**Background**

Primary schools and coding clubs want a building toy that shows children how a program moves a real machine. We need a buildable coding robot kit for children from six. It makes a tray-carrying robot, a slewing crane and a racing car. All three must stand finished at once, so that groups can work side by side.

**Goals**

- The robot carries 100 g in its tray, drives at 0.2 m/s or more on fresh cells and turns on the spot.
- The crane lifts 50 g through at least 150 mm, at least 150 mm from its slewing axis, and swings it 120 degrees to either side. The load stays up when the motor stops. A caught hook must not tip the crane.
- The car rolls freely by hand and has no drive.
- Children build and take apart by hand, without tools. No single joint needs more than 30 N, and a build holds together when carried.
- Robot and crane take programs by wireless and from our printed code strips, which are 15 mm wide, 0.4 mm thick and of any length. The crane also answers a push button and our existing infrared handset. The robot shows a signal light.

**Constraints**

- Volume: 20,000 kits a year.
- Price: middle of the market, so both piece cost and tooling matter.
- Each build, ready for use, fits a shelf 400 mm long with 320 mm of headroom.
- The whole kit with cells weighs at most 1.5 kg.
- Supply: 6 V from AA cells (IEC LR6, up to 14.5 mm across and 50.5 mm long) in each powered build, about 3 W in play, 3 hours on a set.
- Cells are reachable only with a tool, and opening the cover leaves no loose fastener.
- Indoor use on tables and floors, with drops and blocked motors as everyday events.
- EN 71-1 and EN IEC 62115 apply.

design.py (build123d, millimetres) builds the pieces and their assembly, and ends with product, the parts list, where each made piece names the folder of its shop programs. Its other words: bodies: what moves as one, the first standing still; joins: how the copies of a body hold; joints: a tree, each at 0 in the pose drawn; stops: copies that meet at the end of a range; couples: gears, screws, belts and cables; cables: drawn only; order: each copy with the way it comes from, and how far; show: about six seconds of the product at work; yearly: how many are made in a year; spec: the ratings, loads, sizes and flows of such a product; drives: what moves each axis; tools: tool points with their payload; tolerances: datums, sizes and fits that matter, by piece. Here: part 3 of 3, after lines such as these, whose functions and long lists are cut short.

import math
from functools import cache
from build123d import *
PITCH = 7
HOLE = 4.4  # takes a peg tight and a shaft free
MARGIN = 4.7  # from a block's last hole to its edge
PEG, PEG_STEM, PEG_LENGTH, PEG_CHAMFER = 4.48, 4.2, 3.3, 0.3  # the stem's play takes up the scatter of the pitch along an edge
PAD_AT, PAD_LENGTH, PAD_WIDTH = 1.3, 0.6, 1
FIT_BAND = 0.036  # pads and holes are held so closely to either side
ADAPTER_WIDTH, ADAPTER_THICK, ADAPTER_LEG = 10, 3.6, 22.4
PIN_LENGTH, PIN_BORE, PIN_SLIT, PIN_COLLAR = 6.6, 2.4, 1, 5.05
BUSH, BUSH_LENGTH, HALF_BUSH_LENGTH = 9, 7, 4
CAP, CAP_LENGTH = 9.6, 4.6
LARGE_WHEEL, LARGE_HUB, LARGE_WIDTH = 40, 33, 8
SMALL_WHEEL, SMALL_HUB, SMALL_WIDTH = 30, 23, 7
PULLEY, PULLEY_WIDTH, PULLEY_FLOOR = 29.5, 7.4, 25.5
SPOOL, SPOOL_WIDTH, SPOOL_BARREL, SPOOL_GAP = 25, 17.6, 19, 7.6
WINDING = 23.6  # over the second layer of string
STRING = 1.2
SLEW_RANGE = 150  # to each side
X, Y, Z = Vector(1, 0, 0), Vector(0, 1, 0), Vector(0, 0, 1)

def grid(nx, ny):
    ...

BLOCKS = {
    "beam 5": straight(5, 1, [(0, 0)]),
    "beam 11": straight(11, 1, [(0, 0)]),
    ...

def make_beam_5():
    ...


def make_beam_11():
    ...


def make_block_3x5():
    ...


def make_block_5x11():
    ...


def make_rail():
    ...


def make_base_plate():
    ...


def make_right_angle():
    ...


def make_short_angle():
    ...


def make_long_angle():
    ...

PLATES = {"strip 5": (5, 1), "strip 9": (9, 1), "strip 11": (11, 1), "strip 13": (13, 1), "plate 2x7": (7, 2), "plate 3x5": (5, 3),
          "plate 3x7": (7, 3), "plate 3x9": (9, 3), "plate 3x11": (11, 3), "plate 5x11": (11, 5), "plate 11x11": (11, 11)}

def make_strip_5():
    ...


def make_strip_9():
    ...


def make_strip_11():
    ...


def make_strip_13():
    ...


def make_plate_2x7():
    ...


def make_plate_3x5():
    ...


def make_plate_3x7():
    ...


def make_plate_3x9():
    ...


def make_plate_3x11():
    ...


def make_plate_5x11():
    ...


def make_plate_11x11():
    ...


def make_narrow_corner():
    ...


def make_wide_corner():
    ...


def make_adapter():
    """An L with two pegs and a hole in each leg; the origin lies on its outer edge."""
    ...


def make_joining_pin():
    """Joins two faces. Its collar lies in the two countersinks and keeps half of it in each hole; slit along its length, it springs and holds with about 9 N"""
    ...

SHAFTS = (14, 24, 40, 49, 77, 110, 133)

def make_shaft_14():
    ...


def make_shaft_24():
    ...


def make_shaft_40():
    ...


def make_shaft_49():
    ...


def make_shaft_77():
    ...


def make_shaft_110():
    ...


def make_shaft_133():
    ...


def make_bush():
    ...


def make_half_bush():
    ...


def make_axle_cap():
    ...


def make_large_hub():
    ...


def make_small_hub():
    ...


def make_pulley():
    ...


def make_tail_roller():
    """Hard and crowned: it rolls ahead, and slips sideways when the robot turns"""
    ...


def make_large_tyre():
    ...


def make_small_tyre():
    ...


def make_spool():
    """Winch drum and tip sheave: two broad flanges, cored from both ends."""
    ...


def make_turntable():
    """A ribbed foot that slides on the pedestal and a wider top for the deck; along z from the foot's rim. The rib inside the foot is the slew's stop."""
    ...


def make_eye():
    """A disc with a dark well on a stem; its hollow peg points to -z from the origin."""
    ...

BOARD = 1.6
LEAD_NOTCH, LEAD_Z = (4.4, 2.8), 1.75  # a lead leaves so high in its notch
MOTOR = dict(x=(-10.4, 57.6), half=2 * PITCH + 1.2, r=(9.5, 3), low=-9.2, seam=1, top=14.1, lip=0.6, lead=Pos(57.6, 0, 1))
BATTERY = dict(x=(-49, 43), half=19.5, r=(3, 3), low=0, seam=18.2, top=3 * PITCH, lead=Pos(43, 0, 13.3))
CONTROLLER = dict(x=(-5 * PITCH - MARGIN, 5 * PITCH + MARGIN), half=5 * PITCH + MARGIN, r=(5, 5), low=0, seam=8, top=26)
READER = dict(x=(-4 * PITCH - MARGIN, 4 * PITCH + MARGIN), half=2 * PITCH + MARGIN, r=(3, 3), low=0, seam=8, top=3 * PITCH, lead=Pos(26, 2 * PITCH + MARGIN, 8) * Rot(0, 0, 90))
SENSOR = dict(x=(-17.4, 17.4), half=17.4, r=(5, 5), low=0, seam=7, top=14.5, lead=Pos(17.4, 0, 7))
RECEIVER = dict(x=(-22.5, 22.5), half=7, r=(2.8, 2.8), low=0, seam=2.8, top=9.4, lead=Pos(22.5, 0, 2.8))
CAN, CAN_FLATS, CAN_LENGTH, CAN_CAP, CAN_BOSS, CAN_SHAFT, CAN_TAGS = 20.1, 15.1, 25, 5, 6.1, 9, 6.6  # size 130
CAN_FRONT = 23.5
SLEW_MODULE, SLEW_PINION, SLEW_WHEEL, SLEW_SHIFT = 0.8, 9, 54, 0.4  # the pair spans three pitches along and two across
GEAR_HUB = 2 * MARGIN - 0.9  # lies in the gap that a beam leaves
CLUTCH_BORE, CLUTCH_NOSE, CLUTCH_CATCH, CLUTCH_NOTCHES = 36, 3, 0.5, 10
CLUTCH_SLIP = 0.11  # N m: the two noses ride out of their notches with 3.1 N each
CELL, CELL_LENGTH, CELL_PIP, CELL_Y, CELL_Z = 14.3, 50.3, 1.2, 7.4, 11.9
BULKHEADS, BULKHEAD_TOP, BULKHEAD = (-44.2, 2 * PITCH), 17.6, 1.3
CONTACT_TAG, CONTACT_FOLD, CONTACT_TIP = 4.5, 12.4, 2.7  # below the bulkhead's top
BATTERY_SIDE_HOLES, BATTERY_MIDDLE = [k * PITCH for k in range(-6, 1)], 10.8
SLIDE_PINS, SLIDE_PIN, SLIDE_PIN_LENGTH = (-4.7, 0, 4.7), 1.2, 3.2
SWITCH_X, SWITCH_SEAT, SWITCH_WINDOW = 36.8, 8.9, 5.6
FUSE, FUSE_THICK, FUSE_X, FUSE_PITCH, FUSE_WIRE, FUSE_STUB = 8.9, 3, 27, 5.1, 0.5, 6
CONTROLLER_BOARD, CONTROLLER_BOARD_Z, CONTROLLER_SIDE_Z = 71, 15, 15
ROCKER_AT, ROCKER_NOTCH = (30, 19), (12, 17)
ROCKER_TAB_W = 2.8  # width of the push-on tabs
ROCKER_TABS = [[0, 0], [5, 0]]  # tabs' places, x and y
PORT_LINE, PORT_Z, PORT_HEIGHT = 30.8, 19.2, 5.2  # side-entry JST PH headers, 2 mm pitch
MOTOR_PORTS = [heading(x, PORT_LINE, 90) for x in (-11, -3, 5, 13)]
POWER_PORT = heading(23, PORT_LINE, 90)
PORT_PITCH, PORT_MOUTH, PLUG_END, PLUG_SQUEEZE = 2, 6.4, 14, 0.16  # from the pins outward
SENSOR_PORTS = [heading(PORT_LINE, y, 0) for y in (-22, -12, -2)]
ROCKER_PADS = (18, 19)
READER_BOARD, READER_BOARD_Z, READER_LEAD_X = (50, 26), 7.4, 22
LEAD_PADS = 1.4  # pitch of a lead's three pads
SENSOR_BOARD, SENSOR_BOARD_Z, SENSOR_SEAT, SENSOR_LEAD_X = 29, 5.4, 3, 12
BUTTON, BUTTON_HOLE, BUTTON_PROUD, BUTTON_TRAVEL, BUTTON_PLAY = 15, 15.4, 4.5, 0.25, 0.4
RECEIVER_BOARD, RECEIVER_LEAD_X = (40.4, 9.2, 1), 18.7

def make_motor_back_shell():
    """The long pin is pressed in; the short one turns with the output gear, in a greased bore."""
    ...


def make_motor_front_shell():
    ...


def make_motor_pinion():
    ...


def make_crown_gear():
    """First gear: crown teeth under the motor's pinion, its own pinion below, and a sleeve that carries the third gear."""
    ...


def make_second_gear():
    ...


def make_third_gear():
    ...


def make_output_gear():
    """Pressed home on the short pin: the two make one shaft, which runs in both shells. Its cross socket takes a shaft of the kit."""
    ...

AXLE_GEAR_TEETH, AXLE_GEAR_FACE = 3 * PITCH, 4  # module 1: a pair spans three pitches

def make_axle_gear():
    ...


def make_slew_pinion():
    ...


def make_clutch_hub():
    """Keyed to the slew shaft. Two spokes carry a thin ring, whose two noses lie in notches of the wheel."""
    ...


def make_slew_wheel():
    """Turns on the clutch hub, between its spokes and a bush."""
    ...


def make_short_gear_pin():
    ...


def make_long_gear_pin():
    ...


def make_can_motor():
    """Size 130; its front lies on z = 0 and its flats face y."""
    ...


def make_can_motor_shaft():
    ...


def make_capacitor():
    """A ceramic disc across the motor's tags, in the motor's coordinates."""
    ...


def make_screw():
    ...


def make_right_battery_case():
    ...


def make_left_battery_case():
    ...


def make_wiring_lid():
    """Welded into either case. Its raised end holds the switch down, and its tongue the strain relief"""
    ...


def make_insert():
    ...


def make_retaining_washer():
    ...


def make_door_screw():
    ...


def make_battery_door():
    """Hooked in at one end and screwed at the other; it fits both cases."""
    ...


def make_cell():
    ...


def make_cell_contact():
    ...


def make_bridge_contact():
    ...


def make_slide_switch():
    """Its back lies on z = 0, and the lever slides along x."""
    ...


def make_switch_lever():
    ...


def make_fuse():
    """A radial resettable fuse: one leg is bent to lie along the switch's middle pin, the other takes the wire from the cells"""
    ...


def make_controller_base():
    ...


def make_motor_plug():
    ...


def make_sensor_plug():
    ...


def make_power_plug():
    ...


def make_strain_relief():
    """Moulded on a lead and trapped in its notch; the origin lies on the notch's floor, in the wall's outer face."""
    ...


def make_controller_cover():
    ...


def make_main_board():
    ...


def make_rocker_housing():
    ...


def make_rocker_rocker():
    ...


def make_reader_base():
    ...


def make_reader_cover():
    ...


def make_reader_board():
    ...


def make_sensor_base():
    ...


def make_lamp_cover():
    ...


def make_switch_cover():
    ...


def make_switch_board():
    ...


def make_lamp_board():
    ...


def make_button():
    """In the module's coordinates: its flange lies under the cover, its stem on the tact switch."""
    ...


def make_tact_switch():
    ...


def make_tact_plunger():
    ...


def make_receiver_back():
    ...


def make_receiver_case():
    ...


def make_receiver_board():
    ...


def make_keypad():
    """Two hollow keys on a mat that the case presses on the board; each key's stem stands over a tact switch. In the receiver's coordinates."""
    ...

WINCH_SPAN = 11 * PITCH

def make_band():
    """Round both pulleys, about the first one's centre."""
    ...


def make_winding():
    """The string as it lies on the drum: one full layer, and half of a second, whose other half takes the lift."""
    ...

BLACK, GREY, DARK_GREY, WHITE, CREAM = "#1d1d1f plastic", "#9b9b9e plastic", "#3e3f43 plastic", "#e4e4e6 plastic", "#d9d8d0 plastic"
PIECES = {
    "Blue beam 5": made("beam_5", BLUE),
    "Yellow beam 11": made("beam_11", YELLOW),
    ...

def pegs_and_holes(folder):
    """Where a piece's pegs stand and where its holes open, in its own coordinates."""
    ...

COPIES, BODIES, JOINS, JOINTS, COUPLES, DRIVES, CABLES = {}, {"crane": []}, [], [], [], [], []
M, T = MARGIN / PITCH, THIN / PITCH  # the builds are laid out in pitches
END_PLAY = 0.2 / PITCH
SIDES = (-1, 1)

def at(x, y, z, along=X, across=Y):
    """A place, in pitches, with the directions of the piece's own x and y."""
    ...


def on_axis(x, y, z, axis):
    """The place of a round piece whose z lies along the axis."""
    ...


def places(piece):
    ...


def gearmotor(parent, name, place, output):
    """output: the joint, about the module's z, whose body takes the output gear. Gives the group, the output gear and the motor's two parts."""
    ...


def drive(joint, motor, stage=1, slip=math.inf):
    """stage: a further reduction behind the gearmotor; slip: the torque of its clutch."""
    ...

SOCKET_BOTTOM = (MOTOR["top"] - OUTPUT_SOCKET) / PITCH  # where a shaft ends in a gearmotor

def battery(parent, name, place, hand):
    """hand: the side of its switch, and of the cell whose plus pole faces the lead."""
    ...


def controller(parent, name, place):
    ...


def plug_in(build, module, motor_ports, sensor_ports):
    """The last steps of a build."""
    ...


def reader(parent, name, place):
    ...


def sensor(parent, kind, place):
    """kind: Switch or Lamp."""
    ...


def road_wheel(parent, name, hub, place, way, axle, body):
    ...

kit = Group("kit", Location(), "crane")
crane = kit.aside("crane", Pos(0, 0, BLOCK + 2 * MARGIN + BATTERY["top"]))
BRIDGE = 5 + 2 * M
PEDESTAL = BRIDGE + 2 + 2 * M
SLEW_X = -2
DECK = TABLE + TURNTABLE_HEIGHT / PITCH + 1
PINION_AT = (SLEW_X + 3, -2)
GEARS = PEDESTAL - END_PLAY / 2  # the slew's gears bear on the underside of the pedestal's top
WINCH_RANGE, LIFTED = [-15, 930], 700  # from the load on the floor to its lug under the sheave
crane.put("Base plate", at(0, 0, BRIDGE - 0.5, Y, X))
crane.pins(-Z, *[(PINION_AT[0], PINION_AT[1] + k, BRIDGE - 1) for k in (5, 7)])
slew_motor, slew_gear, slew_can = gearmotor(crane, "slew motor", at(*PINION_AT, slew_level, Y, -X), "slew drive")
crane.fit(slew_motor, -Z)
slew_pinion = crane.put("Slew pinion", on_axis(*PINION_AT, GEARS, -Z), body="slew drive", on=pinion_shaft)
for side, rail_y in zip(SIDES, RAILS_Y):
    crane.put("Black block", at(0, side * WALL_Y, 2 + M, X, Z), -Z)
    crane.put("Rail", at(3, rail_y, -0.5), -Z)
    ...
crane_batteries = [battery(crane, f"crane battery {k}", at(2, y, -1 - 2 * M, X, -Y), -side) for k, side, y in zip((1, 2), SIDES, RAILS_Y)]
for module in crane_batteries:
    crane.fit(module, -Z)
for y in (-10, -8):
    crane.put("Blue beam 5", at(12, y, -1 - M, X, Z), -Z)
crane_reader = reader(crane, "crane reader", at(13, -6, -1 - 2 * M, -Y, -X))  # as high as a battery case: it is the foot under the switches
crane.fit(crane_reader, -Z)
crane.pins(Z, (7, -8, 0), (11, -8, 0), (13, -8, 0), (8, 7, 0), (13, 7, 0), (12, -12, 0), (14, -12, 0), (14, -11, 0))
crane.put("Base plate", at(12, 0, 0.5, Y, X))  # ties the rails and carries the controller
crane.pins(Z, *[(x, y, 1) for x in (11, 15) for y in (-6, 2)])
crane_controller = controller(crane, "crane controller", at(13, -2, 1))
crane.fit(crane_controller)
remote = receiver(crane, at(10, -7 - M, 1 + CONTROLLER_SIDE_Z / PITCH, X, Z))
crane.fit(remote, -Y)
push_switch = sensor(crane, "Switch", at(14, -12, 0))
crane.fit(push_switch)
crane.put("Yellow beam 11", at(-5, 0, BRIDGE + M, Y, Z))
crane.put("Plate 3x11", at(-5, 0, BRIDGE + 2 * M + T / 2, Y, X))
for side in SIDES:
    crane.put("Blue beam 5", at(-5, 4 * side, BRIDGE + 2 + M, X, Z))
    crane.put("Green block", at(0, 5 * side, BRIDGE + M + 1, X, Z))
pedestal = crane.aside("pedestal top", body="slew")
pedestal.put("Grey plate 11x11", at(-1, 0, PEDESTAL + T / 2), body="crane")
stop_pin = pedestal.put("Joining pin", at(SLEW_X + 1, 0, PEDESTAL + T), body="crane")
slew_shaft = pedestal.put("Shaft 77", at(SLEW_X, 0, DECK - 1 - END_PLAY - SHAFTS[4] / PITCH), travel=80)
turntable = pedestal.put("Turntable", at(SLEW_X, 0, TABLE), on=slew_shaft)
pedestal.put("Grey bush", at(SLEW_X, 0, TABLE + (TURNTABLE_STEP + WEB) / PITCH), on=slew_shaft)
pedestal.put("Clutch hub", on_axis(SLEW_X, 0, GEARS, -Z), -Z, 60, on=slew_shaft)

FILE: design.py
slew_wheel = pedestal.put("Slew wheel", on_axis(SLEW_X, 0, GEARS, -Z) * Rot(0, 0, 360 / CLUTCH_NOTCHES), -Z, 60)
pedestal.put("Grey bush", on_axis(SLEW_X, 0, GEARS - GEAR_HUB / PITCH, -Z), -Z, 50, on=slew_shaft)
crane.fit(pedestal)
crane.joint("slew", "hinge", (SLEW_X * PITCH, 0, PEDESTAL * PITCH), Z, range=[-SLEW_RANGE, SLEW_RANGE], after={"winch": LIFTED})  # the load is lifted before it swings
crane.joint("slew drive", "hinge", Vector(*PINION_AT, BRIDGE) * PITCH, Z)
COUPLES.append({"follows": "slew drive", "drive": "slew", "ratio": -SLEW_WHEEL / SLEW_PINION, "between": [slew_pinion, slew_wheel]})
drive("slew", slew_can, SLEW_WHEEL / SLEW_PINION, CLUTCH_SLIP)

deck = crane.aside("deck", body="slew")
deck.steps = crane.steps  # the deck is built up in place on the turntable
deck.pins(Z, (SLEW_X, 2, DECK - 1), (SLEW_X, -2, DECK - 1))
studs = [deck.put("Shaft 24", at(SLEW_X + 2 * side, 0, DECK + 1 - SHAFTS[1] / PITCH), on=turntable) for side in SIDES]
deck.put("Base plate", at(3, 0, DECK - 0.5))
for side, stud in zip(SIDES, studs):
    deck.put("Red bush", at(SLEW_X + 2 * side, 0, DECK), on=stud)

BOOM_FOOT, BOOM_LENGTH, BOOM_Y = Vector(-3, 0, DECK + M), 26, 2
UP_BOOM, OVER_BOOM = (Z - X).normalized(), (Z + X).normalized()
BOOM_HEAD = BOOM_FOOT + UP_BOOM * BOOM_LENGTH
SHEAVE = BOOM_HEAD - X * 4


def on_boom(holes, y, face, along=UP_BOOM, across=Y):
    """face: 1 for a strip on the boom's top, -1 for one under it, 0 for its beams."""
    return at(*(BOOM_FOOT + UP_BOOM * holes + Y * y + OVER_BOOM * face * (M + T / 2)), along, across)


boom = deck.aside("boom")
sheave_shaft = boom.put("Shaft 49", on_axis(SHEAVE.X, -SHAFTS[3] / 2 / PITCH, SHEAVE.Z, Y), body="sheave")
boom.put("Spool", on_axis(*SHEAVE, Y), -Y, 40, "sheave", sheave_shaft)
for side in SIDES:
    boom.put("Short angle", at(BOOM_HEAD.X, side * BOOM_Y, BOOM_HEAD.Z, -X, -Z), Y * side)
    boom.put("Grey half bush", on_axis(SHEAVE.X, side * (BOOM_Y + 0.5 + END_PLAY), SHEAVE.Z, Y * side), Y * side, body="sheave", on=sheave_shaft)
boom.put("Strip 5", on_boom(BOOM_LENGTH - 2, 0, 1, Y, UP_BOOM), OVER_BOOM)
boom.put("Strip 5", on_boom(BOOM_LENGTH - 3, 0, -1, Y, UP_BOOM), -OVER_BOOM)
for side in SIDES:
    y = side * BOOM_Y
    boom.put("Strip 9", on_boom(17, y, -1), -OVER_BOOM)
    boom.put("Yellow beam 11", on_boom(13, y, 0, across=OVER_BOOM), OVER_BOOM)
    boom.put("Strip 11", on_boom(7, y, -1), -OVER_BOOM)
    boom.put("Short angle", at(BOOM_FOOT.X, y, BOOM_FOOT.Z, X, Z), OVER_BOOM)
    for holes in (8, 18):
        boom.put("Strip 9", on_boom(holes, y, 1), OVER_BOOM)
boom.put("Strip 5", on_boom(3, 0, 1, Y, UP_BOOM), OVER_BOOM)
deck.fit(boom)
deck.joint("sheave", "hinge", SHEAVE * PITCH, -Y)

DRUM = Vector(1, 0, DECK + M + 4)
WINCH = Vector(DRUM.X + WINCH_SPAN / PITCH, 0, DECK + 2 * M + 1 + MOTOR["half"] / PITCH)
BAND_Y = 4.5 - END_PLAY - PULLEY_WIDTH / 2 / PITCH
drum = deck.aside("winch drum")
drum_shaft = drum.put("Shaft 77", on_axis(DRUM.X, -SHAFTS[4] / 2 / PITCH, DRUM.Z, Y), body="drum")
winding = drum.put("String winding", on_axis(*DRUM, Y), body="drum", on=drum.put("Spool", on_axis(*DRUM, Y), -Y, 50, "drum", drum_shaft), join="linked", in_place="wound")  # tied round the barrel under its turns
drum_pulleys = []
for side in SIDES:
    drum_pulleys.append([drum.put("Orange pulley", on_axis(DRUM.X, side * y, DRUM.Z, Y * side), Y * side, body="drum", on=drum_shaft) for y in (BAND_Y - 1.5, BAND_Y)][1])
    drum.put("Black block", at(3, 5 * side, DECK + M + 2, X, Z), Y * side)
deck.fit(drum)
deck.joint("drum", "hinge", DRUM * PITCH, Y)

for side in SIDES:
    deck.put("Blue beam 5", at(7, 2 * side, DECK + M, X, -Z))
deck.put("Green block", at(7, 0, DECK + 2 * M + 0.5, Y, X))
deck.pins(Z, *[(x, side * y, DECK + 2 * M + 1) for side in SIDES for x, y in ((6, 2), (8, 1), (8, 2))])
winch_motors = []
for side, name, drum_pulley in zip(SIDES, ("winch", "far winch"), drum_pulleys):
    level = -MOTOR["low"] / PITCH
    module, output, can = gearmotor(deck, name + " motor", at(WINCH.X, side * level, WINCH.Z, -X, Z * side), name)
    deck.fit(module)
    axle = deck.put("Shaft 14", on_axis(WINCH.X, side * (level + SOCKET_BOTTOM), WINCH.Z, Y * side), Y * side, body=name, on=output)
    pulley = deck.put("Grey pulley", on_axis(WINCH.X, side * BAND_Y, WINCH.Z, Y * side), Y * side, body=name, on=axle)
    run = (WINCH - DRUM).normalized()
    band = deck.put("Band", at(DRUM.X, side * BAND_Y, DRUM.Z, run, run.cross(Y)), in_place="wound")
    if side < 0:
        deck.joint(name, "hinge", WINCH * PITCH - Y * 20, -Y, range=WINCH_RANGE)
        COUPLES.append({"follows": "drum", "drive": name, "between": [drum_pulley, pulley], "belt": band})
    else:
        deck.joint(name, "hinge", WINCH * PITCH + Y * 20, Y)
        COUPLES.append({"follows": name, "drive": "drum", "between": [pulley, drum_pulley], "belt": band})
    drive(name, can)
    winch_motors.append(module)

FALL = SHEAVE - X * (SPOOL_BARREL + STRING) / 2 / PITCH  # where the string leaves the sheave
LUG_Y, LOAD_TOP, LOAD_CLEAR = ADAPTER_THICK / 2 / PITCH - M, 5 + 2 * M, 3
load = kit.aside("load", Pos(FALL.X * PITCH, -LUG_Y * PITCH, LOAD_CLEAR), "hoist")
load.put("Black block", at(0, 0, 0.5, Y, X))
for side in SIDES:
    load.put("Right angle", at(2 * side, -5, 1 + M, Y, Z))
    load.put("Blue beam 5", at(side, 5, 3 + M, Z, Y))
for side in SIDES:
    load.put("Green block", at(0, side * (5.5 + M), 4 + M, X, Z), Y * side)
    load.put("Plate 3x5", at(0, 4 * side, LOAD_TOP + T / 2))
load.pins(Z, *[(0, side * y, LOAD_TOP + T) for side in SIDES for y in (3, 5)])
load.put("Strip 11", at(0, 0, LOAD_TOP + 1.5 * T, Y, X))
lug = load.put("White adapter", at(0, -M, LOAD_TOP + 2 * T, Y, Z))
LUG_EYE = (LOAD_TOP + 2 * T + M + 1) * PITCH
PAY_OUT = math.pi * (WINDING - STRING) / 360  # millimetres of string a degree
deck.joint("hoist", "cord", FALL * PITCH, -Z, range=[round(-angle * PAY_OUT, 1) for angle in WINCH_RANGE[::-1]])
COUPLES.append({"follows": "hoist", "drive": "drum", "ratio": PAY_OUT, "drum": winding})
plug_in(crane, crane_controller, [MOTOR_PORTS[0], *MOTOR_PORTS[2:]], SENSOR_PORTS)
kit.fit(crane)
kit.fit(load, -X, 80)

# ---------------------------------------------------------------- the tray robot: it faces -y, and the origin lies on its axle
ROBOT_PLACE, ROBOT_TURN = (-165, 280), -12.5
robot = kit.aside("tray robot", Pos(*ROBOT_PLACE, LARGE_WHEEL / 2) * Rot(0, 0, ROBOT_TURN), "robot")
POST_X, POST_TOP = 6, 10
TRAY = POST_TOP + M + T
RIM = POST_X + M  # the tray's walls stand so far from its middle
NECK_Y = RIM + T + M

tray = robot.put("Grey plate 11x11", at(0, 0, TRAY - T / 2))
for side in SIDES:
    robot.put("Yellow beam 11", at(0, 2 * side, POST_TOP, X, Z), -Z)
    robot.put("Blue adapter", at(side * RIM, 1, TRAY, X * -side, Z))
    for end in SIDES:
        robot.put("Blue adapter", at(5 * side, end * RIM, TRAY, Y * -end, Z))
MOTOR_RISE, LEG_INSIDE = AXLE_GEAR_TEETH / PITCH, POST_X - M - 1
MOTOR_TOP = MOTOR_RISE + MOTOR["half"] / PITCH
robot_motors = []
for side, hand in zip(SIDES, ("left", "right")):
    name, geared, level, out = hand + " wheel", hand + " drive", LEG_INSIDE - MOTOR["top"] / PITCH, X * side
    wheel_inside = RIM + 1 + 2 * END_PLAY
    axle_end = wheel_inside + (LARGE_WIDTH + BUSH_LENGTH) / PITCH
    leg = robot.aside(hand + " leg")
    module, output, can = gearmotor(leg, hand + " motor", at(side * level, 0, MOTOR_RISE, Y, Z * side), geared)
    leg.fit(module)
    leg.pins(Z, *[(2 * side, y, MOTOR_TOP) for y in (2, 5)])
    leg.pins(out, *[(side * LEG_INSIDE, y, MOTOR_RISE) for y in (3, 5)])
    leg.put("Black block", at(side * (LEG_INSIDE + 0.5), 0, 1, Y, Z), out)
    stub = leg.put("Shaft 24", on_axis(side * (level + SOCKET_BOTTOM), 0, MOTOR_RISE, out), out, body=geared, on=output)
    axle = leg.put("Shaft 49", on_axis(side * axle_end, 0, 0, -out), out, 55, name)
    gears = [leg.put("Axle gear", at(side * POST_X, 0, z, Z, Y), out, 40, body, shaft) for z, body, shaft in ((MOTOR_RISE, geared, stub), (0, name, axle))]
    for end in SIDES:
        leg.put("Right angle", at(side * POST_X, 5 * end, POST_TOP, -Z, -out), out)
    leg.put("Black block", at(side * (RIM + 0.5), 0, 1, Y, -Z), out)
    leg.put("Red bush", on_axis(side * (LEG_INSIDE - END_PLAY), 0, 0, -out), -out, body=name, on=axle)
    for x in (RIM + 0.5, LEG_INSIDE + 0.5):
        leg.put("Strip 5", at(side * x, -5 - M - T / 2, 0, Z, X), -Y)
    road_wheel(leg, name + " unit", "White hub", on_axis(side * (wheel_inside + LARGE_WIDTH / 2 / PITCH), 0, 0, out), out, axle, name)
    leg.put("Red bush", on_axis(side * axle_end, 0, 0, -out), out, body=name, on=axle)
    robot.fit(leg, -Z)
    robot.joint(name, "hinge", out * RIM * PITCH, out)
    robot.joint(geared, "hinge", (out * POST_X + Z * MOTOR_RISE) * PITCH, out)
    COUPLES.append({"follows": geared, "drive": name, "ratio": -1, "between": gears})
    drive(name, can)
    robot_motors.append(module)
robot_reader = reader(robot, "robot reader", at(0, -1, POST_TOP - M, Y, X))
robot.fit(robot_reader, [Z * -4, Y * -90])
robot.put("Plate 5x11", at(0, 0, MOTOR_TOP + T / 2, Y, X), [Z * 3.4, Y * -90])  # ties the legs together

TAIL_Y = 9.5 + M
tail = robot.aside("tail")
tail_axle = tail.put("Shaft 133", on_axis(-SHAFTS[6] / 2 / PITCH, TAIL_Y, 0, X), body="tail wheel")
tail.put("Tail roller", on_axis(0, TAIL_Y, 0, X), X, 90, "tail wheel", tail_axle)
tail.put("Red bush", on_axis(LARGE_WIDTH / 2 / PITCH, TAIL_Y, 0, X), X, 80, "tail wheel", tail_axle)
for side in SIDES:
    tail.put("Blue beam 5", at(side * POST_X, TAIL_Y - 2, 0, Y, Z), X * side, 40)
    tail.put("Grey bush", on_axis(side * (POST_X + 0.5 + END_PLAY), TAIL_Y, 0, X * side), X * side, body="tail wheel", on=tail_axle)
robot.fit(tail, Y)
robot.joint("tail wheel", "hinge", (0, TAIL_Y * PITCH, 0), X)

robot.put("Black block", at(0, -RIM - 0.5, POST_TOP + 2, X, Z), -Y)
for side in SIDES:
    robot.put("Plate 3x5", at(3 * side, RIM + T / 2, POST_TOP + 3, X, Z), Y)
HEAD_Z, HEAD_Y, CHEST_Z, BACK_Z = 23, RIM + T - 0.5, 17, 13
CROWN = HEAD_Z + 2 + M
torso = robot.aside("torso")
torso.put("Plate 11x11", at(0, NECK_Y + M + T / 2, BACK_Z, X, Z))
for side in SIDES:
    torso.put("Yellow beam 11", at(4 * side, NECK_Y, CHEST_Z + 2, Z, -Y), -Y)
    torso.put("Blue beam 5", at(0, NECK_Y, POST_TOP + 3 + side, X, -Y), -Y)
torso.pins(-Y, *[(x, NECK_Y + M, CHEST_Z) for x in (-2, 2)])
lamp = sensor(torso, "Lamp", at(0, NECK_Y + M, CHEST_Z, Z, -X))
torso.fit(lamp, -Y)
torso.put("Black block", at(0, HEAD_Y, HEAD_Z, X, -Z), -Y)
torso.put("Wide corner", at(0, HEAD_Y + 1 + M, CROWN + T, -Y, Z))
for side in SIDES:
    torso.put("Wide corner", at(3 * side, HEAD_Y - M, CROWN, Y, -Z))
    torso.put("Eye", on_axis(3 * side, HEAD_Y - M - T, HEAD_Z + 1, -Y), -Y)
torso.pins(Y, *[(x, NECK_Y + M + T, z) for x in (-2, 2) for z in (BACK_Z, BACK_Z + 2)])
robot_controller = controller(torso, "robot controller", at(0, NECK_Y + M + T, BACK_Z, Z, X))
torso.fit(robot_controller, Y)
robot.fit(torso, Y)
robot_batteries = [battery(robot, hand + " battery", at(side * RIM, 0, POST_TOP + 2, Y, Z * side), side) for side, hand in zip(SIDES, ("left", "right"))]
for side, module in zip(SIDES, robot_batteries):
    robot.fit(module, X * side)
plug_in(robot, robot_controller, MOTOR_PORTS[:2], SENSOR_PORTS[1:])
kit.fit(robot, -X, 200)
JOINTS.append({"name": "robot", "type": "turn-slide", "on": "crane", "moves": "robot", "at": robot.point(0, 0, 0), "axis": robot.direction(Y), "about": [0, 0, 1],
               "range": {"slide": [-60, 120], "turn": [-45, 45]}, "loose": True})

# ---------------------------------------------------------------- the car: its nose points to -x, z from the top of its chassis
CAR_PLACE, AXLE_X, AXLE_Z = (490, 695), 6, -2.5
RAKE = math.degrees(math.asin((LARGE_WHEEL - SMALL_WHEEL) / 2 / (2 * AXLE_X * PITCH)))
car = kit.aside("racing car", Pos(*CAR_PLACE, (LARGE_WHEEL + SMALL_WHEEL) / 4) * Rot(0, -RAKE, 0) * Pos(0, 0, -AXLE_Z * PITCH), "car")
BONNET = 2 * M + T
UP_SLOPE, OVER_SLOPE = (X + Z).normalized(), (Z - X).normalized()


def on_slope(bend_x, holes, y=0, lift=M + T / 2, along=Y, across=UP_SLOPE):
    """A place on the nose or the wing's struts, counted from the bend of their angle blocks."""
    return at(*(Vector(bend_x, y, M) + UP_SLOPE * holes + OVER_SLOPE * lift), along, across)


car.put("Right angle", at(4, -5, M, -X, Z))
for x in (-AXLE_X, 0, AXLE_X):
    car.put("Grey block", at(x, 0, -0.5, -Y, -X), -Z)
car.put("Right angle", at(4, 5, M, -X, Z))
nose = car.aside("nose")
nose.put("Long angle", at(-9, 0, M, -UP_SLOPE, -OVER_SLOPE))
nose.put("Plate 2x7", on_slope(-9, -1.5), OVER_SLOPE)
nose.put("Plate 3x9", on_slope(-9, -4), OVER_SLOPE)
nose.put("Strip 11", on_slope(-9, -5 - M - T / 2, lift=0, across=OVER_SLOPE), -UP_SLOPE)
for side in SIDES:
    car.put("Yellow beam 11", at(-3, side, M, X, -Z))
    car.put("Strip 9", at(-2, 5 * side, 2 * M + T / 2))
    car.put("Plate 3x5", at(-AXLE_X, side * (5 + M + T / 2), -1.5, X, Z), Y * side)
    car.put("Plate 3x11", at(3, side * (5 + M + T / 2), -1.5, X, Z), Y * side)
car.fit(nose)
wing = car.aside("wing")
wing.put("Plate 3x9", at(6, 0, 2 * M + T / 2, Y, X))
for side in SIDES:
    wing.put("Long angle", at(9, 3 * side, M, -X, Z), -Z)
wing.put("Plate 3x11", on_slope(9, 2), OVER_SLOPE)
wing.put("Strip 13", on_slope(9, 7 + M + T / 2, lift=0, across=OVER_SLOPE), UP_SLOPE)
car.fit(wing)
for x in (-4, -1):
    car.put("Plate 3x7", at(x, 0, 2 * M + T / 2, Y, X))

car.put("Green block", at(-8, 0, 2 * M + 0.5, Y, X))
for side in SIDES:
    car.put("Strip 5", at(-9 - M - T / 2, 3 * side, 2 * M + 0.5, Y, Z), -X)
    car.put("Narrow corner", at(6 + M, 4.5 * side, 4 + 2 * M, -X, -Z))
seat = car.aside("seat")
seat.put("Wide corner", at(2 + M, 0, BONNET, -X, Z))
seat.pins(X, *[(2 + M + T, y, BONNET + M + 1) for y in SIDES])
seat.put("Wide corner", at(2 + M + 2 * T, 0, BONNET + 2 * M + 2, X, -Z), X)
car.fit(seat)
GUN_X, GUN_Z = -4 - M, BONNET + M + 1
car.put("Blue adapter", at(GUN_X, 0, BONNET, X, Z))
gun = car.aside("gun", body="gun")
barrel = gun.put("Shaft 24", on_axis(GUN_X - 2.1, 0, GUN_Z, X))
for k in (1, 2):
    gun.put("Red bush", on_axis(GUN_X - END_PLAY / 2 - k, 0, GUN_Z, X), -X, on=barrel)
car.fit(gun, -X)
car.put("Grey half bush", on_axis(GUN_X + ADAPTER_THICK / PITCH + END_PLAY / 2, 0, GUN_Z, X), [X * 8, Z * 40], body="gun", on=barrel)
car.joint("gun", "hinge", (GUN_X * PITCH, 0, GUN_Z * PITCH), X)

FLANK = 5 + M + T + END_PLAY
front_axle = car.put("Shaft 110", on_axis(-AXLE_X, -SHAFTS[5] / 2 / PITCH, AXLE_Z, Y), -Y, 110, "front axle")
rear_axle = car.put("Shaft 133", on_axis(AXLE_X, -SHAFTS[6] / 2 / PITCH, AXLE_Z, Y), -Y, 120, "rear axle")
for side, hand in zip(SIDES, ("left", "right")):
    out = Y * side
    road_wheel(car, hand + " front wheel", "Small hub", on_axis(-AXLE_X, side * (FLANK + SMALL_WIDTH / 2 / PITCH), AXLE_Z, out), out, front_axle, "front axle")
    car.put("Axle cap", on_axis(-AXLE_X, side * (SHAFTS[5] / 2 - CAP_LENGTH + 1.7) / PITCH, AXLE_Z, out), out, body="front axle", on=front_axle)
    car.put("Grey bush", on_axis(AXLE_X, side * FLANK, AXLE_Z, out), out, body="rear axle", on=rear_axle)
    road_wheel(car, hand + " rear wheel", "White hub", on_axis(AXLE_X, side * (FLANK + 1 + LARGE_WIDTH / 2 / PITCH), AXLE_Z, out), out, rear_axle, "rear axle")
    car.put("Red half bush", on_axis(AXLE_X, side * (FLANK + 1 + LARGE_WIDTH / PITCH), AXLE_Z, out), out, body="rear axle", on=rear_axle)
for name, x in (("front axle", -AXLE_X), ("rear axle", AXLE_X)):
    car.joint(name, "hinge", (x * PITCH, 0, AXLE_Z * PITCH), -Y)
kit.fit(car, -X, 200)
JOINTS.append({"name": "car", "type": "slide", "on": "crane", "moves": "car", "at": [*CAR_PLACE, 0], "axis": [-1, 0, 0], "range": [0, 200], "loose": True})

# ---------------------------------------------------------------- leads and string; their runs
WIRE, CORE_PITCH, WIRE_BEND, TIGHT_BEND = 1, 1.1, 9, 4.5  # 26 AWG
TWO_CORES, THREE_CORES = ("#b3141c plastic", BLACK), ("#b3141c plastic", WHITE, BLACK)
CLEAR = CONTROLLER["half"] + 11  # leads pass the controller so far from its middle


def spots(group, *corners, body=None):
    return [(body or group.body, Vector(group.point(*corner))) for corner in corners]


def station(body, point, way):
    return [body, [round(v, 2) for v in point], [round(v, 4) for v in way]]


def rounded(corners, radius):
    """Stations along a run of straights, each corner rounded as widely as its neighbours allow."""
    points = [point for _, point in corners]
    runs = [b - a for a, b in zip(points, points[1:])]
    turns = [0] + [math.tan(math.radians(a.get_angle(b)) / 2) for a, b in zip(runs, runs[1:])] + [0]
    room = [0.9 * run.length / max(a + b, 0.001) for run, a, b in zip(runs, turns, turns[1:])]
    through = [station(*corners[0], runs[0].normalized())]
    for k in range(1, len(runs)):
        reach = min(radius if k > 2 else min(radius, TIGHT_BEND), room[k - 1], room[k]) * turns[k]
        before, after = runs[k - 1].normalized(), runs[k].normalized()
        through += [station(corners[k][0], points[k] - before * reach, before), station(corners[k][0], points[k] + after * reach, after)][reach < 0.3:]
    return through + [station(*corners[-1], runs[-1].normalized())]


def wire(finish, corners):
    CABLES.append({"d": WIRE, "finish": finish, "through": rounded(corners, WIRE_BEND)})


def lead(module, shape, terminals, inside, outside, corners, box, port, hand=1):
    """A flat lead from a module's terminals out through its strain relief, past the corners and into its plug. It twists on the way
    so that the red core, which starts on the notch's side hand * y, comes to pin 1.
    inside, outside: how far before and behind the notch's mouth it runs straight."""
    notch, count = shape["lead"] * Pos(0, 0, LEAD_Z), len(terminals)
    run = spots(module, *[(notch * Pos(x, 0)).position for x in (-inside, outside)]) + corners + spots(box, *[(port * Pos(x, 0, PORT_Z)).position for x in (CLEAR - PORT_LINE, PLUG_END)])
    legs = [b[1] - a[1] for a, b in zip(run, run[1:])]
    ways, free = [leg.normalized() for leg in legs], sum(leg.length for leg in legs[1:-1])

    def carried(twist):
        across = Vector(module.direction(notch.y_axis.direction)) * hand
        offsets = [across]
        for k, (before, after) in enumerate(zip(ways, ways[1:])):
            across = across.rotate(Axis((0, 0, 0), before), twist * legs[k].length / free * (k > 0))
            mitre = across.dot(after) / (1 + before.dot(after))
            offsets.append(across - before * mitre)
            across -= (before + after) * mitre
        return offsets + [across]

    untwisted, pin_1 = carried(0)[-1], -Vector(box.direction(port.y_axis.direction))
    offsets = carried(math.degrees(math.atan2(untwisted.cross(pin_1).dot(ways[-1]), untwisted.dot(pin_1))))
    for k, (finish, terminal) in enumerate(zip(TWO_CORES if count == 2 else THREE_CORES, terminals)):
        shift = ((count - 1) / 2 - k) * CORE_PITCH
        wire(finish, spots(module, terminal) + [(body, point + offset * shift) for (body, point), offset in zip(run, offsets)])


def motor_lead(module, *way):
    lead(module, MOTOR, [(CAN_FRONT + CAN_LENGTH + 2.4, side * CAN_TAGS, 1.2) for side in (1, -1)], 4.4, *way)


def board_lead(module, shape, x, top, inside, *way):
    lead(module, shape, [(x, k * LEAD_PADS, top + WIRE / 2 + 0.25) for k in (1, 0, -1)], inside, *way)


def battery_lead(module, hand, outside, corners, box):
    """Plus runs from its contact through fuse and switch into the lead, minus straight into it. The right case takes pins 1 and 2
    of the power plug and the left one pins 3 and 4; the board links 2 to 3."""
    tag, above = lambda side: (BULKHEADS[1] + 1.2, side * CELL_Y, BULKHEAD_TOP - CONTACT_TAG + 0.8), BATTERY_MIDDLE + 3
    stub = (FUSE_X + FUSE_STUB, -hand * FUSE_PITCH / 2, BATTERY_MIDDLE + FUSE_WIRE)
    wire(TWO_CORES[0], spots(module, tag(hand), (FUSE_X - 5, hand * 2, above), (FUSE_X + 3, -hand * 1.5, above), stub))
    pin = (SWITCH_X, hand * (SWITCH_SEAT - SLIDE_PIN_LENGTH), BATTERY_MIDDLE + SLIDE_PINS[-1])
    lead(module, BATTERY, [pin, tag(-hand)], BATTERY["x"][1] - SWITCH_X, outside, corners, box, POWER_PORT * Pos(0, -hand * PORT_PITCH), hand)


for box in (crane_controller, robot_controller):  # the rocker's wires loop under the board, so that it comes out through its cut-out
    for tag, pad, low, wide in ((ROCKER_TABS[0][0], -2.1, 9.6, 0), (ROCKER_TABS[1][0], 2.1, 7.8, 2)):
        (x, y), (to_x, to_y) = (ROCKER_AT[0], ROCKER_AT[1] + tag), (ROCKER_PADS[0], ROCKER_PADS[1] + pad)
        loop = [(x - 7 - wide, y, low), (x - 7 - wide, 2 + wide, low), (to_x - 10 + wide, 2 + wide, low), (to_x - 10 + wide, to_y - 6, low), (to_x, to_y, low)]
        wire(TWO_CORES[0], spots(box, (x - ROCKER_TAB_W / 2, y, 10.4), *loop, (to_x, to_y, CONTROLLER_BOARD_Z)))

# The crane's leads, partly in its own coordinates and partly in its deck's or controller's
box = crane_controller
UNDER_RAILS = -19.5  # over the card's way
for side, module, way in zip(SIDES, crane_batteries, ([(62, -52, UNDER_RAILS), (62, 10, UNDER_RAILS)], [])):  # round the rear edge of the plate
    y = 44 + 3 * side
    battery_lead(module, -side, 5 if way else 12, spots(crane, *way, (129, y, -12), (129, y, 16)) + spots(box, (POWER_PORT.position.X - side * PORT_PITCH, y + 16, PORT_Z)), box)
board_lead(remote, RECEIVER, RECEIVER_LEAD_X, RECEIVER["seam"] + RECEIVER_BOARD[2], 2.6, 25, spots(box, (CLEAR, -CLEAR + 12, PORT_Z - 2)), box, SENSOR_PORTS[0])
board_lead(push_switch, SENSOR, SENSOR_LEAD_X, SENSOR_BOARD_Z + BOARD, 3.2, 7, spots(crane, (124, -80, 24), (134, -70, 12)) + spots(box, (CLEAR + 3, -30, 6)), box, SENSOR_PORTS[1])
board_lead(crane_reader, READER, READER_LEAD_X, READER_BOARD_Z + BOARD, 9, 4.8, spots(crane, (67.5, -52, UNDER_RAILS), (67.5, -2, UNDER_RAILS)) + spots(box, (CLEAR, 12, -20)), box, SENSOR_PORTS[2])
motor_lead(slew_motor, 5, spots(crane, (60, 48, 26)), box, MOTOR_PORTS[0])
under_deck, on_pedestal = (DECK - 1) * PITCH - 8, (PEDESTAL + T) * PITCH + 4
for side, module, port in zip(SIDES, winch_motors, MOTOR_PORTS[2:]):  # down through the deck's window, and round a loop of slack behind the turntable
    hole, wide = (3 * PITCH, 5 * side), 3 * side
    motor_lead(module, 3.9, spots(deck, (*hole, DECK * PITCH + 10), (*hole, under_deck + wide / 2), (22 + wide, 46 + wide, under_deck + wide / 2), (0, 46 + wide, under_deck))
               + spots(crane, (0, 46 + wide, on_pedestal), (44 + wide, 46 + wide, on_pedestal)) + spots(box, (-40, CLEAR + 8 + wide, 36), (port.position.X - 16, CLEAR + 4 + wide / 2, PORT_Z + 5)), box, port)

# The robot's leads; its controller's x points up, its y to the right and its z to the rear
box, behind = robot_controller, CONTROLLER["top"] + 4
for side, motor, port in zip(SIDES, robot_motors, MOTOR_PORTS[1::-1]):
    motor_lead(motor, 12, spots(box, (-CLEAR, CLEAR + 2 - side, PORT_Z + 3 * (side < 0))), box, port)
BEHIND_TRAY = (NECK_Y * PITCH, (POST_TOP - 1) * PITCH)  # y and z of the way across
for side, module in zip(SIDES, robot_batteries):
    across = spots(robot, (-RIM * PITCH, *BEHIND_TRAY), (RIM * PITCH, *BEHIND_TRAY)) if side < 0 else []
    battery_lead(module, side, 6.5, across + spots(box, (-18 + 2 * side, CLEAR - 3, 6), (-4, CLEAR + 1, PORT_Z + 2 * side)), box)
board_lead(lamp, SENSOR, SENSOR_LEAD_X, SENSOR_BOARD_Z + BOARD, 3.2, 5.2, spots(box, (CLEAR + 2, -2, 4)), box, SENSOR_PORTS[1])
board_lead(robot_reader, READER, READER_LEAD_X, READER_BOARD_Z + BOARD, 9, 7, spots(robot, (26, 12, 45), (26, -22, 38), (26, -22, 12), (12, -6, 2), (12, 62, 2), (12, 63, 30)) + spots(box, (-CLEAR + 6, -2, behind + 4), (CLEAR, -2, behind + 4)), box, SENSOR_PORTS[2])

# The string leaves the drum's underside, bears on two cross strips of the boom, runs over the sheave and is tied through the load's lug.
TEAL, LIFT = "#14b39a plastic", 3.7 / PITCH
on_sheave = lambda angle: SHEAVE * PITCH + Vector(-math.sin(math.radians(angle)), 0, math.cos(math.radians(angle))) * (SPOOL_BARREL + STRING) / 2
string = rounded(spots(deck, DRUM * PITCH - Z * (WINDING + STRING) / 2, (BOOM_FOOT + UP_BOOM * 2.5 + OVER_BOOM * LIFT) * PITCH, (BOOM_FOOT + UP_BOOM * 23.5 - OVER_BOOM * LIFT) * PITCH, on_sheave(-38)), 4)
string += [station("slew", deck.point(*on_sheave(angle)), (-math.cos(math.radians(angle)), 0, -math.sin(math.radians(angle)))) for angle in (0, 45, 90)]
KNOT, KNOT_Z, LUG_TOP = 6, LUG_EYE + PITCH, LUG_EYE - MARGIN - PITCH + ADAPTER_LEG
on_knot = lambda a: station("hoist", load.point(0, LUG_Y * PITCH + KNOT * math.sin(a), KNOT_Z + KNOT * math.cos(a)), (0, math.cos(a), -math.sin(a)))
fall, knot = [string[-1], station("hoist", load.point(0, LUG_Y * PITCH, LUG_TOP + STRING / 2), -Z)], [on_knot(math.radians(angle)) for angle in (3, 60, 120, 180, 240, 300, 357)]
CABLES.extend({"d": STRING, "finish": TEAL, "through": part} for part in (fall, string, knot))


def pegged():
    """Every pair of copies of which one has a peg in a hole of the other."""
    pegs, holes = [], {}
    for name, place in COPIES.items():
        own, frame = pegs_and_holes(PIECES[name.rpartition("-")[0]].get("folder", "")), Plane(place)
        spots = [[tuple(round(v + 0.013, 1) for v in frame.origin + frame.x_dir * x + frame.y_dir * y + frame.z_dir * z) for x, y, z in points] for points in own]
        pegs += [(name, spot) for spot in spots[0]]
        for spot in spots[1]:
            holes.setdefault(spot, []).append(name)
    return [[*pair, "press"] for pair in dict.fromkeys((name, other) for name, spot in pegs for other in holes.get(spot, []))]


@cache
def solid(make):
    return make()


def copies(piece, make):
    return [place * solid(make) for place in places(piece)]


if __name__ == "__main__":
    assembly = Compound(children=[
        *copies("Blue beam 5", make_beam_5),  # Blue beam 5
        *copies("Yellow beam 11", make_beam_11),  # Yellow beam 11
        *copies("Black beam 11", make_beam_11),  # Black beam 11
        *copies("Green block", make_block_3x5),  # Green block
        *copies("Black block", make_block_5x11),  # Black block
        *copies("Grey block", make_block_5x11),  # Grey block
        *copies("Rail", make_rail),  # Rail
        *copies("Base plate", make_base_plate),  # Base plate
        *copies("Right angle", make_right_angle),  # Right angle
        *copies("Short angle", make_short_angle),  # Short angle
        *copies("Long angle", make_long_angle),  # Long angle
        *copies("Strip 5", make_strip_5),  # Strip 5
        *copies("Strip 9", make_strip_9),  # Strip 9
        *copies("Strip 11", make_strip_11),  # Strip 11
        *copies("Strip 13", make_strip_13),  # Strip 13
        *copies("Plate 2x7", make_plate_2x7),  # Plate 2x7
        *copies("Plate 3x5", make_plate_3x5),  # Plate 3x5
        *copies("Plate 3x7", make_plate_3x7),  # Plate 3x7
        *copies("Plate 3x9", make_plate_3x9),  # Plate 3x9
        *copies("Plate 3x11", make_plate_3x11),  # Plate 3x11
        *copies("Plate 5x11", make_plate_5x11),  # Plate 5x11
        *copies("Plate 11x11", make_plate_11x11),  # Plate 11x11
        *copies("Narrow corner", make_narrow_corner),  # Narrow corner
        *copies("Wide corner", make_wide_corner),  # Wide corner
        *copies("Grey plate 11x11", make_plate_11x11),  # Grey plate 11x11
        *copies("Blue adapter", make_adapter),  # Blue adapter
        *copies("White adapter", make_adapter),  # White adapter
        *copies("Joining pin", make_joining_pin),  # Joining pin
        *copies("Shaft 14", make_shaft_14),  # Shaft 14
        *copies("Shaft 24", make_shaft_24),  # Shaft 24
        *copies("Shaft 40", make_shaft_40),  # Shaft 40
        *copies("Shaft 49", make_shaft_49),  # Shaft 49
        *copies("Shaft 77", make_shaft_77),  # Shaft 77
        *copies("Shaft 110", make_shaft_110),  # Shaft 110
        *copies("Shaft 133", make_shaft_133),  # Shaft 133
        *copies("Red bush", make_bush),  # Red bush
        *copies("Grey bush", make_bush),  # Grey bush
        *copies("Red half bush", make_half_bush),  # Red half bush
        *copies("Grey half bush", make_half_bush),  # Grey half bush
        *copies("Axle cap", make_axle_cap),  # Axle cap
        *copies("White hub", make_large_hub),  # White hub
        *copies("Tail roller", make_tail_roller),  # Tail roller
        *copies("Small hub", make_small_hub),  # Small hub
        *copies("Large tyre", make_large_tyre),  # Large tyre
        *copies("Small tyre", make_small_tyre),  # Small tyre
        *copies("Orange pulley", make_pulley),  # Orange pulley
        *copies("Grey pulley", make_pulley),  # Grey pulley
        *copies("Spool", make_spool),  # Spool
        *copies("Turntable", make_turntable),  # Turntable
        *copies("Axle gear", make_axle_gear),  # Axle gear
        *copies("Slew pinion", make_slew_pinion),  # Slew pinion
        *copies("Slew wheel", make_slew_wheel),  # Slew wheel
        *copies("Clutch hub", make_clutch_hub),  # Clutch hub
        *copies("Eye", make_eye),  # Eye
        *copies("Motor back shell", make_motor_back_shell),  # Motor back shell
        *copies("Motor front shell", make_motor_front_shell),  # Motor front shell
        *copies("Motor pinion", make_motor_pinion),  # Motor pinion
        *copies("Crown gear", make_crown_gear),  # Crown gear
        *copies("Second gear", make_second_gear),  # Second gear
        *copies("Third gear", make_third_gear),  # Third gear
        *copies("Output gear", make_output_gear),  # Output gear
        *copies("Right battery case", make_right_battery_case),  # Right battery case
        *copies("Left battery case", make_left_battery_case),  # Left battery case
        *copies("Wiring lid", make_wiring_lid),  # Wiring lid
        *copies("Battery door", make_battery_door),  # Battery door
        *copies("Controller base", make_controller_base),  # Controller base
        *copies("Controller cover", make_controller_cover),  # Controller cover
        *copies("Main board", make_main_board),  # Main board
        *copies("Reader base", make_reader_base),  # Reader base
        *copies("Reader cover", make_reader_cover),  # Reader cover
        *copies("Reader board", make_reader_board),  # Reader board
        *copies("Switch base", make_sensor_base),  # Switch base
        *copies("Switch cover", make_switch_cover),  # Switch cover
        *copies("Switch board", make_switch_board),  # Switch board
        *copies("Button", make_button),  # Button
        *copies("Lamp base", make_sensor_base),  # Lamp base
        *copies("Lamp cover", make_lamp_cover),  # Lamp cover
        *copies("Lamp board", make_lamp_board),  # Lamp board
        *copies("Receiver back", make_receiver_back),  # Receiver back
        *copies("Receiver case", make_receiver_case),  # Receiver case
        *copies("Receiver board", make_receiver_board),  # Receiver board
        *copies("Keypad", make_keypad),  # Keypad
        *copies("Can motor", make_can_motor),  # Can motor
        *copies("Can motor shaft", make_can_motor_shaft),  # Can motor shaft
        *copies("Capacitor", make_capacitor),  # Capacitor
        *copies("Short gear pin", make_short_gear_pin),  # Short gear pin
        *copies("Long gear pin", make_long_gear_pin),  # Long gear pin
        *copies("Screw", make_screw),  # Screw
        *copies("Door screw", make_door_screw),  # Door screw
        *copies("Retaining washer", make_retaining_washer),  # Retaining washer
        *copies("Insert", make_insert),  # Insert
        *copies("Cell", make_cell),  # Cell
        *copies("Cell contact", make_cell_contact),  # Cell contact
        *copies("Bridge contact", make_bridge_contact),  # Bridge contact
        *copies("Slide switch", make_slide_switch),  # Slide switch
        *copies("Switch lever", make_switch_lever),  # Switch lever
        *copies("Fuse", make_fuse),  # Fuse
        *copies("Motor plug", make_motor_plug),  # Motor plug
        *copies("Sensor plug", make_sensor_plug),  # Sensor plug
        *copies("Power plug", make_power_plug),  # Power plug
        *copies("Strain relief", make_strain_relief),  # Strain relief
        *copies("Rocker housing", make_rocker_housing),  # Rocker housing
        *copies("Rocker", make_rocker_rocker),  # Rocker
        *copies("Tact switch", make_tact_switch),  # Tact switch
        *copies("Tact plunger", make_tact_plunger),  # Tact plunger
        *copies("Band", make_band),  # Band
        *copies("String winding", make_winding),  # String winding
    ])

def rolled(distance, diameter):
    return round(distance * 360 / (math.pi * diameter), 1)


def robot_pose(ahead, turn):
    """The robot after it has driven so far ahead and turned on the spot."""
    arc = math.radians(turn) * (RIM + 1) * PITCH
    return {"robot.slide": -ahead, "robot.turn": turn, "left wheel": -rolled(ahead - arc, LARGE_WHEEL), "right wheel": rolled(ahead + arc, LARGE_WHEEL), "tail wheel": rolled(ahead, LARGE_WHEEL)}


def car_pose(ahead):
    return {"car": ahead, "front axle": rolled(ahead, SMALL_WHEEL), "rear axle": rolled(ahead, LARGE_WHEEL)}


def gauged(kind):
    holes, pegs = (BLOCKS[kind]["holes"], BLOCKS[kind]["pegs"]) if kind in BLOCKS else (grid(*PLATES[kind]), [])
    spots = [([*holes[0], 0], HOLE)] + [(list((s * Pos(MARGIN + PAD_AT, 0)).position), PEG) for s in pegs[:1]]
    return {"features": [{"at": at, "d": d, "size": [-FIT_BAND, FIT_BAND]} for at, d in spots]}


KINDS = {name: piece.get("folder", "").replace("_", " ") for name, piece in PIECES.items()}
SWITCH_ON = {joint["name"]: joint["range"][1] for joint in JOINTS if joint["name"].endswith(("rocker", "lever"))}
product = {
    "name": "Buildable coding robot kit: tray robot, crane and racing car (toy)",
    "yearly": 20000,
    "pieces": PIECES,
    "bodies": BODIES,
    "joins": pegged() + JOINS,
    "joints": JOINTS,
    "stops": [{"joint": "slew", "at": side * SLEW_RANGE, "between": [turntable, stop_pin]} for side in SIDES],
    "couples": COUPLES,
    "drives": DRIVES,
    "tolerances": {**{name: gauged(kind) for name, kind in KINDS.items() if kind in BLOCKS or kind in PLATES},
                   "Joining pin": {"features": [{"at": [0, 0, side * PIN_LENGTH / 4], "d": PEG, "size": [-FIT_BAND, FIT_BAND]} for side in SIDES]}},
    "tools": [{"on": tray, "at": robot.point(0, 0, TRAY * PITCH), "payload_kg": 0.1}, {"on": lug, "at": load.point(0, LUG_Y * PITCH, LUG_EYE), "payload_kg": 0.05}],
    # Supply, in the crane and in the robot: two cases of two AA cells, each with its 1.35 A resettable fuse and 3 A slide switch, put in series by the 4-pin power port: 6 V.
    # The rocker switch cuts everything; behind it a 1.5 A resettable fuse feeds two rails, each through a diode of its own:
    # the motors' (two DRV8847, four bridges, each limited to 0.38 A), and 3.3 V, 0.5 A from a low-dropout regulator with a reservoir.
    # With two motors starting, the 3.3 V rail stays over 3 V down to 1.2 V a cell. The bridges sleep until the controller wakes them.
    # Motors (0.25 A rated), each on a two-core lead: slew on motor port 1, the winch's pair on ports 3 and 4; the robot's wheels on ports 1 and 2.
    # Sensors at 3.3 V, each on a three-core lead to an analogue input: remote receiver, push switch and card reader in the crane; card reader and LED module in the robot.
    # There are no encoders, brakes or fans: the slew ends on its stop, where its clutch slips.
    "cables": CABLES,
    "order": kit.steps,
    "show": [
        {"move": {**SWITCH_ON, "button": BUTTON_TRAVEL}, "seconds": 0.3},
        {"move": {"button": 0, "winch": LIFTED, "sheave": -rolled(LIFTED * PAY_OUT, SPOOL_BARREL + STRING), **robot_pose(50, 0), **car_pose(70)}, "seconds": 1.8},
        {"move": {"slew": 120, **robot_pose(50, -35), **car_pose(150)}, "seconds": 1.6},
        {"move": {"slew": -20, **robot_pose(50, 0)}, "seconds": 1.4},
        {"move": {"slew": 0, "winch": 0, "sheave": 0, **robot_pose(0, 0)}, "seconds": 1.6},
    ],
    "spec": {"grams": 1350, "volts": 6, "watts": 3, "run_hours": 3, "use": "toy"},
}
